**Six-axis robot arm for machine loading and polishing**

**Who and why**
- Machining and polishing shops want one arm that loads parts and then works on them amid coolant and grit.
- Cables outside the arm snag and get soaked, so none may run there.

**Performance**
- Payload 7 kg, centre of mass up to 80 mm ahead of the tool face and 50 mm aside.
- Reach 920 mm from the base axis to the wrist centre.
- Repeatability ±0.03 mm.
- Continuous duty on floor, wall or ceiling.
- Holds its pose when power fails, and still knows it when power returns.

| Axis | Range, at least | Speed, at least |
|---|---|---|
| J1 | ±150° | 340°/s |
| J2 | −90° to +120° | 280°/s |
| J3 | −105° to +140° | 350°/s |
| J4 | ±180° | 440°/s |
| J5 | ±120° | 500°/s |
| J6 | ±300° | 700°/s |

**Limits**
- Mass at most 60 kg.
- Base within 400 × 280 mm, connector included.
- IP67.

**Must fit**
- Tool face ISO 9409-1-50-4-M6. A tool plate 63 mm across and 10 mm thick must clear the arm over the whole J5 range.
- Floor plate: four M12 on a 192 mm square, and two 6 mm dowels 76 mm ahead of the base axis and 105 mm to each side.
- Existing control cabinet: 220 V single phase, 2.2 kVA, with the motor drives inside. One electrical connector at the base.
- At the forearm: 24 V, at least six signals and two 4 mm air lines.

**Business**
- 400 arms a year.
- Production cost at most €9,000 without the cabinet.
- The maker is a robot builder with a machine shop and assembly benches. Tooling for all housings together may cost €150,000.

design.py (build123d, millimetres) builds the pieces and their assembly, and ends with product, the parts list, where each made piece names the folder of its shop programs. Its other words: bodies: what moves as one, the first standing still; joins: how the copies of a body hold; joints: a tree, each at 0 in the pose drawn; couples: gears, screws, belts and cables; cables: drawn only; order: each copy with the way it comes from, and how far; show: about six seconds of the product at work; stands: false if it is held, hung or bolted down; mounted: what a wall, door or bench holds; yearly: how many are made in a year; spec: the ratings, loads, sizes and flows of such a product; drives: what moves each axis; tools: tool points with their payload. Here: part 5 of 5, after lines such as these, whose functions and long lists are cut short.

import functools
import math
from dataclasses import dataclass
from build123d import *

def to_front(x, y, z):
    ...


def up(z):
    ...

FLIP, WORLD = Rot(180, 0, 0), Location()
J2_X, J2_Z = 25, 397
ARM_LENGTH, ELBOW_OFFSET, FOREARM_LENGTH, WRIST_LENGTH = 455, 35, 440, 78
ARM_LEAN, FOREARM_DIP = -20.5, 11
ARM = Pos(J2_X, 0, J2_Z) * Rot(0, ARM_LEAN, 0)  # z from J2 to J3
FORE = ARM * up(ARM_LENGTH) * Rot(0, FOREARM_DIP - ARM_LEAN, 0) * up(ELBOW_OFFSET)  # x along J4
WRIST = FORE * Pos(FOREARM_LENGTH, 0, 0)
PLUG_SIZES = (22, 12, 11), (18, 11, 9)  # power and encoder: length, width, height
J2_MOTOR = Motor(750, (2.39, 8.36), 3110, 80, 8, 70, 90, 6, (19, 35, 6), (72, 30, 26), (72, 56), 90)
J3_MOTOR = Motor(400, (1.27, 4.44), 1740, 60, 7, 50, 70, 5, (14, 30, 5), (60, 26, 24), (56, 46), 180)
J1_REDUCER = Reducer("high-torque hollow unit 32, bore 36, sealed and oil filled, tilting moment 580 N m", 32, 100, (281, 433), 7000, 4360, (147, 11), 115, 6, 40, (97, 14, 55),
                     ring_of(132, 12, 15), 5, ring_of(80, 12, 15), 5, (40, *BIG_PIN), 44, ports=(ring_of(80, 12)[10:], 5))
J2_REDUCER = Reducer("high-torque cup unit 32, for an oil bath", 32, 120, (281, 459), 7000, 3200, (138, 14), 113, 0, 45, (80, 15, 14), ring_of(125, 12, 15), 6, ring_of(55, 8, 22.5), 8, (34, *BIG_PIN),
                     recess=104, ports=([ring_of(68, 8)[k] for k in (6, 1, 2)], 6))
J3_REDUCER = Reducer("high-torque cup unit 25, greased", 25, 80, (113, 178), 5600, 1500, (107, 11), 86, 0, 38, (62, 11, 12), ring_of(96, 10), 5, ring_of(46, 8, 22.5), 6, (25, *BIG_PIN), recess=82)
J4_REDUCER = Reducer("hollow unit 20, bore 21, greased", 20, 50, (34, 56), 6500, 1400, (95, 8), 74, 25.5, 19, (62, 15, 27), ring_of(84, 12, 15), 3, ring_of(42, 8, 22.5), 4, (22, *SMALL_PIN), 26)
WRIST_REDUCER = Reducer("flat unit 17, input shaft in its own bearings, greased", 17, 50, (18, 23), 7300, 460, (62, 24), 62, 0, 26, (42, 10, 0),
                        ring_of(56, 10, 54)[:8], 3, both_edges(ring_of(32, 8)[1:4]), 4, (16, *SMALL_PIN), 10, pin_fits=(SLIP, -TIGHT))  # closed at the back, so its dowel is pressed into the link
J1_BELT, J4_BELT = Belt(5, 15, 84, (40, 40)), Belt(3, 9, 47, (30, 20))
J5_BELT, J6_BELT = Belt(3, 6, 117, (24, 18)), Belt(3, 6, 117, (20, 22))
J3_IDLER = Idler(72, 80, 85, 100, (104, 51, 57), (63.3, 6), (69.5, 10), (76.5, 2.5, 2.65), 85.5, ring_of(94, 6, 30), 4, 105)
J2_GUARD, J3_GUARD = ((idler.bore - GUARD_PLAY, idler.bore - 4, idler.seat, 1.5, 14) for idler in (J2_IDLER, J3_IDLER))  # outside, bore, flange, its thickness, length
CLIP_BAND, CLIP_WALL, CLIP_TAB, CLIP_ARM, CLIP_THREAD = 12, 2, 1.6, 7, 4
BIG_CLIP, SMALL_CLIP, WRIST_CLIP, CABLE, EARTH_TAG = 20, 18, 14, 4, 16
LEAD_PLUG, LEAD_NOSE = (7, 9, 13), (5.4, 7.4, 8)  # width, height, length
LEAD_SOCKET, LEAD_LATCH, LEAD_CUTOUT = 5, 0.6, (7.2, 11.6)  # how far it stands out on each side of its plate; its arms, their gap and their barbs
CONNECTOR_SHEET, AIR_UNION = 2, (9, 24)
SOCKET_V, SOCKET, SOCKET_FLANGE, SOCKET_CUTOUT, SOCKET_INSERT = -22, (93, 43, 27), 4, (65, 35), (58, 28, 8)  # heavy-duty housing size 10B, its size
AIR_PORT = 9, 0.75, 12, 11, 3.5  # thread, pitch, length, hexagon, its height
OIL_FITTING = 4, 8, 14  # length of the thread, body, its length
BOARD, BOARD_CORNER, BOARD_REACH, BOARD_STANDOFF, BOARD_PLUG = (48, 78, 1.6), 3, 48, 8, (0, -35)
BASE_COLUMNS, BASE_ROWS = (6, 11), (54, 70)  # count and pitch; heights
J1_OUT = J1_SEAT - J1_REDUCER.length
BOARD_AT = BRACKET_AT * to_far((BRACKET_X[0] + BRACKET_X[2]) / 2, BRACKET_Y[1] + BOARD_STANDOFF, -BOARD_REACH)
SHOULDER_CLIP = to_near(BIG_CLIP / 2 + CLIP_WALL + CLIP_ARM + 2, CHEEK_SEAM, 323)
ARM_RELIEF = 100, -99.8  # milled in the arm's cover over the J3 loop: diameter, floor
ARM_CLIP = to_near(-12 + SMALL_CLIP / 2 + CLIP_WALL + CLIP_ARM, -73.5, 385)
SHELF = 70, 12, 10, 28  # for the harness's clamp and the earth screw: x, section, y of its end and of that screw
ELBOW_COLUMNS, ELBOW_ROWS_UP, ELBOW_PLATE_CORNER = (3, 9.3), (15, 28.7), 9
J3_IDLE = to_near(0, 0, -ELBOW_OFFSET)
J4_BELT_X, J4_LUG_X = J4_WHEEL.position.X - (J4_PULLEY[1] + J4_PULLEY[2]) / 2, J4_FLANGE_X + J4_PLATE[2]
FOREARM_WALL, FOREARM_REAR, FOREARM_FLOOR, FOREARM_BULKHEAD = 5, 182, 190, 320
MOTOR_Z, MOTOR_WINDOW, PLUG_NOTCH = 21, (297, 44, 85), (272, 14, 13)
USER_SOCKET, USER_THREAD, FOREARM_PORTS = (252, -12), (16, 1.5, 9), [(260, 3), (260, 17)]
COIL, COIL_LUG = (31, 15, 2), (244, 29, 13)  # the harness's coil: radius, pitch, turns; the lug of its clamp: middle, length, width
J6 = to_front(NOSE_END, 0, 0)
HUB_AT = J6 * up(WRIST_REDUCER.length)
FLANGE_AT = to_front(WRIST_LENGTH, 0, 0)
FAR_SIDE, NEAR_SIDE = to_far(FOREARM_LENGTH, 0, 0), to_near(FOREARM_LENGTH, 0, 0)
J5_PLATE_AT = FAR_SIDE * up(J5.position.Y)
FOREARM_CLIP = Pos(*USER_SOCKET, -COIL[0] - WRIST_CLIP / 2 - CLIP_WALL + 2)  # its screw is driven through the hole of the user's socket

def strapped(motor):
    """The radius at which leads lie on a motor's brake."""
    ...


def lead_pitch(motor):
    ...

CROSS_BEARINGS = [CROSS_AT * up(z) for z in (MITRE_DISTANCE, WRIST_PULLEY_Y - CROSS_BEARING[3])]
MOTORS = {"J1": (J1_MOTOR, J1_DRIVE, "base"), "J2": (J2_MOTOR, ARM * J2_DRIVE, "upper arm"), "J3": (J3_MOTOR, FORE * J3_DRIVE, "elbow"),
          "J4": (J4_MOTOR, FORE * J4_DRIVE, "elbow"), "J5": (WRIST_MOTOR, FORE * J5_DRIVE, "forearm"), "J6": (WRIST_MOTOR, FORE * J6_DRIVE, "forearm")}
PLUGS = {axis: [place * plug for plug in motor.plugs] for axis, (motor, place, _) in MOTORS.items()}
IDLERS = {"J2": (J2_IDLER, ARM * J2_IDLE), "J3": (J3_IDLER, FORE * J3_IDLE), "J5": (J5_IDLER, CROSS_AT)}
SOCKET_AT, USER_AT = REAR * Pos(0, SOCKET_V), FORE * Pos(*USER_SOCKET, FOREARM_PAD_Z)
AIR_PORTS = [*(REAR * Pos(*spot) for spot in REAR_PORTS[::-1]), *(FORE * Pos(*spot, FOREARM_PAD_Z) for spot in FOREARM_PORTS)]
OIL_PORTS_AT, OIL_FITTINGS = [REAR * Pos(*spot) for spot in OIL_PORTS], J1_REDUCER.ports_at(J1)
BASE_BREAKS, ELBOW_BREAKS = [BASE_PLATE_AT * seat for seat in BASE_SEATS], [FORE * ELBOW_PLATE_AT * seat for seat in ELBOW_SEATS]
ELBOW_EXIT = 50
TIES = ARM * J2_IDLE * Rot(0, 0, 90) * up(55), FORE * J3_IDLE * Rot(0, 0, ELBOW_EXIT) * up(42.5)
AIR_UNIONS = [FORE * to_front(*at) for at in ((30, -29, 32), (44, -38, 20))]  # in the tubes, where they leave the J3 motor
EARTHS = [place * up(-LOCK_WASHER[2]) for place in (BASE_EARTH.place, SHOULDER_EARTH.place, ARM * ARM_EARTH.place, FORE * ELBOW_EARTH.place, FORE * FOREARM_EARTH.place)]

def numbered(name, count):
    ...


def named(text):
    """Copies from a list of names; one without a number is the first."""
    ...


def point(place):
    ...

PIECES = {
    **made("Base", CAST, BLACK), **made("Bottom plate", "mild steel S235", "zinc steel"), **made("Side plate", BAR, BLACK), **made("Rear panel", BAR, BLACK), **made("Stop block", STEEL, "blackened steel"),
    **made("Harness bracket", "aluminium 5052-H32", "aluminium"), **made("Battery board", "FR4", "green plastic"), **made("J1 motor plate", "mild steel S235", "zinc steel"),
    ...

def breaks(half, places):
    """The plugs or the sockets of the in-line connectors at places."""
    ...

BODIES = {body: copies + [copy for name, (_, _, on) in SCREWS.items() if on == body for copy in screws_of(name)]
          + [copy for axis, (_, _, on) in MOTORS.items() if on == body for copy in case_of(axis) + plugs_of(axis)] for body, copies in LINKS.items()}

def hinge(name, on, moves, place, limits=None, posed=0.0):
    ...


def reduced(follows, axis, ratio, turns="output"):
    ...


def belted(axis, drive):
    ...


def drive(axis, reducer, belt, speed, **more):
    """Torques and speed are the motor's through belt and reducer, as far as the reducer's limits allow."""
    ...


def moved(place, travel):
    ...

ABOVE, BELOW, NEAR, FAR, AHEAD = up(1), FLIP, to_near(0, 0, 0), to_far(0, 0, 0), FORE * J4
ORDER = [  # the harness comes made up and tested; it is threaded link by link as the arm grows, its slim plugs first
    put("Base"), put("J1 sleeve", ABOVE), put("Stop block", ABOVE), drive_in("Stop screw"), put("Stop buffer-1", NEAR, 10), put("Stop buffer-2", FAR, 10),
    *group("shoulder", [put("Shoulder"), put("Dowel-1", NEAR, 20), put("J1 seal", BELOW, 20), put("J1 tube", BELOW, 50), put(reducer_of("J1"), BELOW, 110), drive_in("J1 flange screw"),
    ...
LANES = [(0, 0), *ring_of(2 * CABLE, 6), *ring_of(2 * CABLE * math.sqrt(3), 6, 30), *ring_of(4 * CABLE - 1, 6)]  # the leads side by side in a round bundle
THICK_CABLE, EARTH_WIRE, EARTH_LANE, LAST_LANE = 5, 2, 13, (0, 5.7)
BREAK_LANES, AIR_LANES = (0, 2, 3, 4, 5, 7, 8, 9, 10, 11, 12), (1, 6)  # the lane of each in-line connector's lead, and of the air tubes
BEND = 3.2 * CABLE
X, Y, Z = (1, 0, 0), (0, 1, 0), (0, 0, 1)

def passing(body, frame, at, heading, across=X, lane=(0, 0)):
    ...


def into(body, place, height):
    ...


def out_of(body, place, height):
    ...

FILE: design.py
def u_turn(start, end, deep, aside=(0, 0, 0)):
    """Two points whose ways are opposite, and the bight between them."""
    a, b = Vector(start[1]), Vector(end[1])
    return [start, passing(start[0], WORLD, (a + b) / 2 + Vector(start[2]) * min((b - a).length / 2, deep) + Vector(aside), b - a, start[2]), end]


def to_the_front(lane):
    """The service loop in the barrel's far half, which lets the rear panel be laid aside."""
    return [passing("base", WORLD, at, heading, Z, lane) for at, heading in SERVICE_LOOP]


def from_the_panel(k):
    return [passing("base", SOCKET_AT, (-19, 0, -SOCKET_INSERT[2]), (0, 0, -1), Y, LANES[k]), passing("base", WORLD, (-146, 35, 55), (1, 0.7, -0.3), Z, LANES[k]), *to_the_front(LANES[k])]


def behind_the_plate(k):
    return passing("base", WORLD, (-52, -2, 37), (0, -1, 0), Z, LANES[k])


def pigtail(n):
    """From the main connector to a socket in the base's plate."""
    seat, reach = BASE_BREAKS[n], BEND + 1 + 5 * (n >= BASE_COLUMNS[0])
    tail = -CONNECTOR_SHEET - LEAD_SOCKET
    return [*from_the_panel(BREAK_LANES[n]), behind_the_plate(BREAK_LANES[n]), *(passing("base", seat, (0, -below, tail - reach), Y) for below in (reach + 28, reach)), passing("base", seat, (0, 0, tail), Z)]


def from_the_plug(n):
    """From the harness's plug in the base, in a bight that lets it be pulled, to the mouth of the clamp."""
    start, (x, y), row = out_of("base", BASE_BREAKS[n], LEAD_SOCKET + LEAD_PLUG[2]), LANES[BREAK_LANES[n]], n // BASE_COLUMNS[0]
    _, side, z = start[1]
    turn, low = 20 + 4 * row, 105 - BEND - 2 - (7 + x) / 2
    return [start, *u_turn(passing("base", WORLD, (turn, side, z), X, Z), passing("base", WORLD, (turn, max(-y, side + 23 - 12 * row), low), (-1, 0, 0), Z), 22)]


def up_the_base(k):
    lane, back = LANES[k], (-1, 0, 0)
    return [*(from_the_plug(BREAK_LANES.index(k)) if k in BREAK_LANES else []),
            passing("base", WORLD, (0, 0, 105), Z, back, lane), passing("base", WORLD, (0, 0, 125), Z, back, lane), passing("shoulder", WORLD, (0, 0, 243), Z, back, lane),
            passing("shoulder", WORLD, (0, -22, 265), (0, -1, 0), back, lane), passing("shoulder", WORLD, (0, -60, 265), (0, -1, 0), back, lane), passing("shoulder", WORLD, (0, -82, 286), (0, -0.2, 1), back, lane),
            passing("shoulder", SHOULDER_CLIP, (-BIG_CLIP / 2 - CLIP_WALL - CLIP_ARM, 0, BIG_CLIP / 2 + CLIP_WALL), Y, back, lane)]


def round_motor(body, tie, motor, row, start, end):
    """Along a motor's brake, under its tie, and outward behind it; start and end are measured from the tie."""
    frame, r = tie * Rot(0, 0, -row * lead_pitch(motor)), strapped(motor)
    return [passing(body, frame, (r, 0, start), (0, 0, -1), Y), passing(body, frame, (r, 0, end + BEND), (0, 0, -1), Y), passing(body, frame, (r + BEND, 0, end), X, Y)]


def fanned(k, count):
    """A lead's place in a flat row, from the middle."""
    return sorted(range(count), key=lambda i: -LANES[i][0]).index(k) - (count - 1) / 2


def up_the_arm(k):
    lane, back, row = LANES[k], (-1, 0, 0), -6 if k == EARTH_LANE else fanned(k, 11)
    return [passing("shoulder", WORLD, (4, -105, 349), (0.1, -0.3, 1), back, lane), passing("upper arm", ARM, (4.2 * row, -113, 14), Z), *round_motor("upper arm", TIES[0], J2_MOTOR, row, 36, -19.5),
            passing("upper arm", ARM, (-22, -20, 135), (-0.1, 0, 1), back, lane), passing("upper arm", ARM, (-26, -22, 205), (0, -0.2, 1), back, lane),
            passing("upper arm", ARM, (-26, -49, 254), (0, -0.6, 1), back, lane), passing("upper arm", ARM, (-22, -71, 305), (0.1, -0.3, 1), back, lane),
            passing("upper arm", ARM, (-14, -79, 358), (0.1, -0.1, 1), back, (1.4 * lane[0], 0.7 * lane[1])),
            passing("upper arm", ARM * ARM_CLIP, (-SMALL_CLIP / 2 - CLIP_WALL - CLIP_ARM, 0, SMALL_CLIP / 2 + CLIP_WALL), (0, 1, 0.15), back, lane)]


def into_the_elbow(k):
    """A slack loop under the arm's cover, which J3 draws out toward the middle of its range; then through the trunnion."""
    row = -5 if k == EARTH_LANE else fanned(k, 9)
    loop = [passing("upper arm", ARM, (x, J3_LOOP_Y, z), heading, (-heading[2], 0, heading[0]), (-1.8 * row, 2.1 * (-1) ** round(row))) for x, z, heading in J3_LOOP]
    return [*loop, passing("elbow", FORE * J3_IDLE * Rot(0, 0, ELBOW_EXIT), (14, -4.2 * row, -J3_LOOP_Y), X, Y), *round_motor("elbow", TIES[1], J3_MOTOR, row, 36.5, -14.5)]


def under_the_shelf(n):
    """To a socket of the elbow's plate, from its front."""
    seat, upper, tail, (high, low) = ELBOW_BREAKS[n], n >= ELBOW_COLUMNS[0], -CONNECTOR_SHEET - LEAD_SOCKET, UNDER_THE_SHELF[n]
    reach = BEND + 3 * upper
    return [passing("elbow", FORE, (60, -24, high), (1, 0.3, -0.5)), passing("elbow", FORE, (82, -2, low), (0.6, 1, 0)),
            passing("elbow", seat, (-5 * upper, -reach, tail - reach), Y), passing("elbow", seat, (0, 0, tail), Z)]


def from_the_elbow(n):
    """From a plug of the elbow's plate, round to the clamp."""
    return u_turn(out_of("elbow", ELBOW_BREAKS[n], LEAD_SOCKET + LEAD_PLUG[2]), passing("elbow", FORE, (SHELF[0] - CLIP_BAND / 2 - 4, 0, 0), X, Y, LANES[BREAK_LANES[n]]), 17,
                  moved(FORE, 7 * (n < ELBOW_COLUMNS[0])))


def down_the_forearm(lane):
    """Along J4 and round a loose coil, which opens and closes as J4 turns: its 200 degrees spread over 570 of harness between the two clamps."""
    (r, pitch, turns), end = COIL, COIL_END.position

    def on_the_coil(quarters):
        a = math.atan2(end.Z, end.Y) - quarters * math.pi / 2
        return passing("forearm", FORE, (end.X - pitch * quarters / 4, r * math.cos(a), r * math.sin(a)), (pitch / math.tau / r, -math.sin(a), math.cos(a)), X, lane)

    return [passing("elbow", FORE, (SHELF[0] - CLIP_BAND / 2, 0, 0), X, Y, lane), passing("elbow", FORE, (J4_BELT_X, 0, 0), X, Y, lane), passing("forearm", FORE, (FOREARM_FLOOR - 4, 0, 0), X, Y, lane),
            passing("forearm", FORE, (203, -12, -1), (0.4, -1, -0.2), X, lane), passing("forearm", FORE, (207, -21, -30), (0, 0.9, -1), X, lane),
            *(on_the_coil(quarters) for quarters in range(4 * turns - 1, 0, -1)), *(passing("forearm", FORE * COIL_END, (0, y, 0), Y, X, lane) for y in (-CLIP_BAND / 2, CLIP_BAND / 2))]


def route(body, frame, *points):
    return [passing(body, frame, at, heading, (0.3, 0.5, 0.8)) for at, heading in points]


def plugged(axis, k):
    """The end of the power lead (0) or the encoder's (1)."""
    length, _, high = PLUG_SIZES[k]
    return into(MOTORS[axis][2], PLUGS[axis][k] * to_front(length / 2, 0, high / 2), 0)


def tagged(body, k, leaving=False):
    return (out_of if leaving else into)(body, EARTHS[k] * to_front(0, 0, 1.1), EARTH_TAG)


def past_the_coil(k):
    """Up from the forearm's clamp, past the coil."""
    return passing("forearm", FORE, (247, 30, -2), (0.15, 0, 1), X, LANES[k])


def wrist_loop(axis, k):
    """Enough lead for a wrist motor to be plugged outside the forearm."""
    frame, z = (FORE, MOTOR_Z + 2) if axis == "J5" else (FORE * FLIP, MOTOR_Z - 7)
    before = route("forearm", FORE, ((251 + 4 * k, 0, 31), (0, -1, 0)), ((251 + 2 * k, -32, 6), (0, 0, -1))) if axis == "J6" else []
    return before + route("forearm", frame, ((247, 9 + 6 * k, z), (0, -1, 0)), ((260, 2 if k else -4, (z + MOTOR_Z) / 2), X))


def lead(finish, *through, d=CABLE):
    return {"d": d, "finish": finish, "through": list(through)}


POWER, SIGNAL, USER, AIR, OIL, EARTH = "orange rubber", "black rubber", "grey rubber", "blue plastic", "white plastic", "green rubber"
J3_LOOP, J3_LOOP_Y = [(-24, 420, (-0.8, 0, 1)), (-38, 443, Z), (-19, 461, (1, 0, 0.1))], (ARM_RELIEF[1] - J3_IDLER.end - J3_GUARD[3]) / 2  # midway between guard and cover
SERVICE_LOOP = [((-110, 47, 53), X), ((-80, 47, 51), (1, 0.1, -0.1)), ((-30, 72, 42), (1, 0.3, -0.1)), ((28, 77, 38), X), ((52, 53, 37), (0, -1, 0)), ((28, 29, 37), (-1, 0, 0))]
COIL_END = FOREARM_CLIP * Pos(-WRIST_CLIP / 2 - CLIP_WALL - CLIP_ARM, 0, WRIST_CLIP / 2 + CLIP_WALL)
UNDER_THE_SHELF = [(-5, -29), (3, -25), (-13, -23), (-21, -17), (-17, -21)]
TO_J3 = [[((-36, -86, 416), (-1, 0, 1)), ((-48, -90, 444), Z), ((-33, -91, 470), (1, 0.4, 0.3))], [((-36, -90.5, 416), (-1, 0, 1)), ((-43, -95, 437), (0.2, -0.4, 1)), ((-34, -91, 454), (1, 0.7, 0.7))]]
TO_J4 = [[((4, -27, 18), (-0.7, 0.3, 1))], [((27, -33, 18), (-0.9, -0.2, 1)), ((6, -30, 33), (-1, 0.4, 0.2))]]
FROM_THE_UNIONS = [[((67, -32, 16), (-0.2, 0, -1)), ((47, -17, 0), (-0.3, 1, 0.1))], [((81, -37, 5), (-0.1, 0.1, -1)), ((45, -18, -9), (-0.2, 1, 0.3))]]
TO_ELBOW = [up_the_base(k) + up_the_arm(k) + into_the_elbow(k) for k in range(9)]
FROM_ELBOW = [from_the_elbow(n) + down_the_forearm(LANES[k]) + [past_the_coil(k)] for n, k in enumerate(BREAK_LANES[:len(ELBOW_BREAKS)])]
LEADS = [(POWER, CABLE), (SIGNAL, CABLE), (USER, CABLE), *[(POWER, CABLE), (SIGNAL, CABLE)] * 3, (POWER, THICK_CABLE), (SIGNAL, CABLE)]  # by in-line connector
# Supply: the controller's cabinet (220 V single phase, 2.2 kVA) holds the fuses, the six drivers, the brake outputs and the stop circuit, which cuts
# the drivers and lets the brakes fall in. Everything reaches the arm at the main connector: the 18 phases on 16 A contacts, and on 4 A contacts
# six brakes and their return (7), the encoders' supply and data pairs (14) and the user's wires (12).
# Motor rails, 220 V three-phase from drivers 1 to 6, rated / peak: J1 and J2 4.5 / 16 A, J3 2.8 / 10 A, J4 1.6 / 5.6 A, J5 and J6 1.1 / 3.8 A.
# Brake rail 24 V, 2 A in all, an output for each brake. Encoder rail 5 V, 0.9 A. Back-up rail 3.6 V, 0.3 mA, from the battery board;
# its pair ends at the back of the main connector, where it is spliced into the six encoder leads
# Each motor's orange lead carries U, V, W, earth and its brake's pair; its black lead the encoder's supply, battery and data pairs.
# The harness is in three parts: main connector to the plate in the base, from there to the motors of J2 to J4 and the plate in the elbow, and from there to the wrist.
# Each lead has a keyed in-line connector at each plate that it passes; the earth wires part at their screws, and the air tubes at two unions in the elbow.
# Earth: base, shoulder, upper arm, elbow and forearm each have a screw of their own, and a green lead of 1 mm2 runs from one to the next.
# The covers are bonded by their screws, whose seats and threads are masked from the paint.
# User rail 24 V, 1.5 A with five inputs and two outputs to the socket on the forearm, and two air tubes of 4 x 2.5, 6 bar. Two white tubes bring the J1 oil bath to the rear panel.
CABLES = [
    lead(POWER, out_of("base", SOCKET_AT * Pos(12, 4) * FLIP, SOCKET_INSERT[2]), *route(  # the loops of J1 let the rear panel come off
        "base", WORLD, ((-158, -32, 74), (0.5, -1, 0)), ((-136, -47.5, 76), X), ((-88, -47.5, 94), Z), ((-112, -47.5, 112), (-1, 0, 0)), ((-140, -47, 108), (-1, 0.1, -0.2)),
        ((-158, -24, 91), (0, 1, -0.2))), plugged("J1", 0), d=THICK_CABLE),
    lead(SIGNAL, out_of("base", SOCKET_AT * Pos(20, 10) * FLIP, SOCKET_INSERT[2]), *route(
        "base", WORLD, ((-157, -32, 60), (0.3, -0.5, -1)), ((-130, -46, 38), X), ((-100, -47, 52), Z), ((-128, -47, 66), (-1, 0, 0)), ((-160, -18, 84), (-0.1, 1, 0)), ((-156, 0, 68), (0.1, 0, -1))), plugged("J1", 1)),
    *(lead(finish, *pigtail(n), d=d) for n, (finish, d) in enumerate(LEADS)),
    *(lead(finish, *up_the_base(k), *route("shoulder", WORLD, ((J2_X - 42 - 5 * n, -101, J2_Z - 42), (-0.5, -0.2, 1)), ((J2_X - 28, -106 - 5 * n, J2_Z - 8), X),
                                           ((J2_X + 24, -106 - 5 * n, J2_Z - 22), (1, 0, -1)), ((J2_X + 20, -102, J2_Z - 46), (-1, 0.2, 0))), plugged("J2", n), d=d)
      for n, (finish, k, d) in enumerate(((POWER, 11, THICK_CABLE), (SIGNAL, 12, CABLE)))),
    *(lead(finish, *up_the_base(k), *up_the_arm(k), *route("upper arm", ARM, *TO_J3[n]), plugged("J3", n)) for n, (finish, k) in enumerate(((POWER, 9), (SIGNAL, 10)))),
    *(lead(finish, *TO_ELBOW[k], *route("elbow", FORE, *TO_J4[n]), plugged("J4", n)) for n, (finish, k) in enumerate(((POWER, 7), (SIGNAL, 8)))),
    *(lead(LEADS[n][0], *TO_ELBOW[BREAK_LANES[n]], *under_the_shelf(n)) for n in range(len(ELBOW_BREAKS))),
    *(lead(LEADS[n][0], *FROM_ELBOW[n], *wrist_loop(axis, k), plugged(axis, k)) for axis, k, n in (("J5", 0, 0), ("J5", 1, 1), ("J6", 0, 3), ("J6", 1, 4))),
    lead(USER, *FROM_ELBOW[2], out_of("forearm", USER_AT, -USER_THREAD[2])),
    *(lead(AIR, into("base", AIR_PORTS[n], -AIR_PORT[2]), passing("base", WORLD, (-157, 40 - 10 * n, 97), (0, 0.4, -1)), passing("base", WORLD, (-146, 48, 72), (1, 0.2, -0.7), Z), *to_the_front(LANES[k]),
           passing("base", WORLD, (-12 - 4 * n, 26, 62), (0, -0.4, 1)), *TO_ELBOW[k], out_of("elbow", AIR_UNIONS[n], 0), out_of("elbow", AIR_UNIONS[n], AIR_UNION[1] / 2)) for n, k in enumerate(AIR_LANES)),
    *(lead(AIR, *(out_of("elbow", AIR_UNIONS[n], AIR_UNION[1] * share) for share in (0.5, 1)), *route("elbow", FORE, *FROM_THE_UNIONS[n]), *down_the_forearm(LANES[k]), past_the_coil(k),
           out_of("forearm", AIR_PORTS[n + 2], -AIR_PORT[2])) for n, k in enumerate(AIR_LANES)),
    *(lead(OIL, into("base", OIL_PORTS_AT[n], -AIR_PORT[2]), passing("base", WORLD, (-135, 45 + 5 * n, 36), X, Z), *to_the_front((-12, 2 * n - 1))[1:5],
           passing("base", WORLD, (62 - 6 * n, 16, 60), (0, -0.2, 1)), *(into("base", OIL_FITTINGS[n], height) for height in (OIL_FITTING[2], 3))) for n in range(2)),
    *(lead(finish, *from_the_panel(k), behind_the_plate(k), passing("base", WORLD, (-36, -84, 78 + s), (0.6, -0.4, 1)), passing("base", WORLD, (-12, -87, 88 + s), X, Z),
           into("base", BOARD_AT * Pos(BOARD_PLUG[0] + s, BOARD_PLUG[1]), BOARD[2] + 6), d=1.6) for finish, s, k in (("red plastic", -1, 14), ("black plastic", 1, 15))),
    lead(EARTH, *from_the_panel(16), behind_the_plate(16), passing("base", WORLD, (-40, -72, 58), (0.2, -1, 0.5), Z), tagged("base", 0), d=2.5),
    lead(EARTH, tagged("base", 0, True), *route("base", WORLD, ((-33, -72, 68), Y), ((-31, -16, 78), (0.3, 1, 0.3))), *up_the_base(EARTH_LANE)[:-1], tagged("shoulder", 1), d=EARTH_WIRE),
    lead(EARTH, tagged("shoulder", 1, True), *route("shoulder", WORLD, ((-14, -92, 304), (1, -0.3, 0))), up_the_base(EARTH_LANE)[-1], *up_the_arm(EARTH_LANE)[:-2], tagged("upper arm", 2), d=EARTH_WIRE),
    lead(EARTH, tagged("upper arm", 2, True), *route("upper arm", ARM, ((3, -80, 361), (-1, -0.2, 0))), up_the_arm(EARTH_LANE)[-1], *into_the_elbow(EARTH_LANE), tagged("elbow", 3), d=EARTH_WIRE),
    lead(EARTH, tagged("elbow", 3, True), *route("elbow", FORE, ((46, 13, -3), (0, -1, 0.2))), *down_the_forearm(LAST_LANE),
         *route("forearm", FORE, ((256, 12, -14), (1, 0, 1)), ((272, -12, 0), (0.4, -1, 0.1)), ((278, -33, 3), (0, -1, 0))), tagged("forearm", 4), d=EARTH_WIRE)]

product = {
    "name": "Six-axis industrial robot arm, 7 kg, 920 mm",
    "yearly": 400,
    "pieces": PIECES,
    "bodies": BODIES,
    "joins": [named(pair) + ["press"] for pair in (
        "Dowel-1, Shoulder", "Dowel-2, Upper arm", "J1 sleeve, Base", "J4 sleeve, Forearm", "J2 input seal, J2 adapter", "Cross shaft seal, J5 trunnion",
        *(f"Output dowel-{k}, J{k} reducer output" for k in (1, 2, 3)), "Wrist dowel-1, J4 reducer output", "Wrist dowel-2, Wrist body", "Wrist dowel-3, Flange hub", "Wrist dowel-4, Flange hub",
        "J1 seal, Shoulder", "J2 seal, Shoulder cheek", "J3 seal, Arm cheek", "J4 seal, J4 ring", "J5 seal, Forearm",
        "End cap, Forearm", "Cross bearing outer ring-1, J5 trunnion", "Cross bearing outer ring-2, J5 trunnion")]
    + [named(f"{axis} circlip, {axis} trunnion") + ["snap"] for axis in IDLERS] + [named(f"{axis} cable tie, {axis} motor brake") + ["tie"] for axis in ("J2", "J3")]
    + [named(f"{axis} guard, {axis} trunnion") + ["snap"] for axis in ("J2", "J3")]
    + [[socket, other, "snap"] for plate, places in (("Base connector plate-1", BASE_BREAKS), ("Elbow connector plate-1", ELBOW_BREAKS))
       for socket, plug in zip(breaks("socket", places), breaks("plug", places)) for other in (plate, plug)]
    + [[buffer, "Stop block-1", "glue"] for buffer in numbered("Stop buffer", 2)] + [[f"Cap label-{k}", f"Cap-{k}", "glue"] for k in (1, 2)],
    "joints": [
        hinge("J1", "base", "shoulder", up(J1_OUT), (-170, 170)), hinge("J2", "shoulder", "upper arm", ARM * FAR, (-100, 135), ARM_LEAN),
        hinge("J3", "upper arm", "elbow", ARM * up(ARM_LENGTH) * FAR, (-120, 156), 90 + FOREARM_DIP - ARM_LEAN), hinge("J4", "elbow", "forearm", AHEAD, (-200, 200)),
        hinge("J5", "forearm", "wrist", FORE * FAR_SIDE, (-135, 135)), hinge("J6", "wrist", "flange", WRIST * HUB_AT, (-360, 360)),
        *(hinge(f"{axis} rotor", on, f"{axis} rotor", place) for axis, (_, place, on) in MOTORS.items()),
        hinge("J1 input", "base", "J1 input", up(J1_OUT)), hinge("J4 input", "elbow", "J4 input", AHEAD), hinge("J5 input", "forearm", "J5 input", FORE * J5_PLATE_AT),
        hinge("J6 input", "wrist", "J6 input", WRIST * J6), hinge("cross shaft", "wrist", "cross shaft", CROSS_BEARINGS[0])],
    "couples": [  # when J5 moves, the J6 belt also turns the cross shaft in the wrist, and the controller makes up for it
        reduced("J1 input", "J1", J1_REDUCER.ratio + 1, "housing"), belted("J1", "J1 input"), reduced("J2 rotor", "J2", J2_REDUCER.ratio), reduced("J3 rotor", "J3", J3_REDUCER.ratio),
        reduced("J4 input", "J4", -J4_REDUCER.ratio), belted("J4", "J4 input"), reduced("J5 input", "J5", -WRIST_REDUCER.ratio), belted("J5", "J5 input"),
        reduced("J6 input", "J6", -WRIST_REDUCER.ratio), {"follows": "cross shaft", "drive": "J6 input", "ratio": -1, "between": named("Mitre gear-1, Mitre gear-2")}, belted("J6", "cross shaft")],
    # On a wall J1 carries the arm: 7 kg at full stretch, centred 80 ahead of the tool face, asks about 193 N m. That is within its peak and its brake, but for continuous duty there the stretched arm stays within 60 degrees of plumb
    "drives": [
        drive("J1", J1_REDUCER, J1_BELT, 380), drive("J2", J2_REDUCER, None, 320), drive("J3", J3_REDUCER, None, 390),
        drive("J4", J4_REDUCER, J4_BELT, 490), drive("J5", WRIST_REDUCER, J5_BELT, 565), drive("J6", WRIST_REDUCER, J6_BELT, 815, **{"with": "J5"})],
    "tools": [{"on": "Tool flange-1", "at": point(WRIST * FLANGE_AT), "payload_kg": 7}],
    "cables": CABLES,
    "order": ORDER,
    "show": [
        {"move": {"J1": -55, "J2": 50, "J3": -25, "J5": 54}, "seconds": 1.2}, {"move": {"J2": 68, "J3": -30, "J5": 41, "J6": 90}, "seconds": 0.7},
        {"move": {"J1": 20, "J2": 20, "J3": -60, "J4": 120, "J5": -70, "J6": -90}, "seconds": 1.3}, {"move": {"J1": 120, "J2": 68, "J3": -30, "J4": 0, "J5": 41, "J6": -270}, "seconds": 1.4},
        {"move": {"J1": 0, "J2": 0, "J3": 0, "J4": 0, "J5": 0, "J6": 0}, "seconds": 1.4}],
    "stands": False,
    "mounted": ["Base-1"],
    "spec": {"grams": 53000, "volts": 220, "watts": 2200, "ip": 67, "mates": [["Tool flange-1", "PCD 50"], ["Base-1", "holes 192"]]},
}
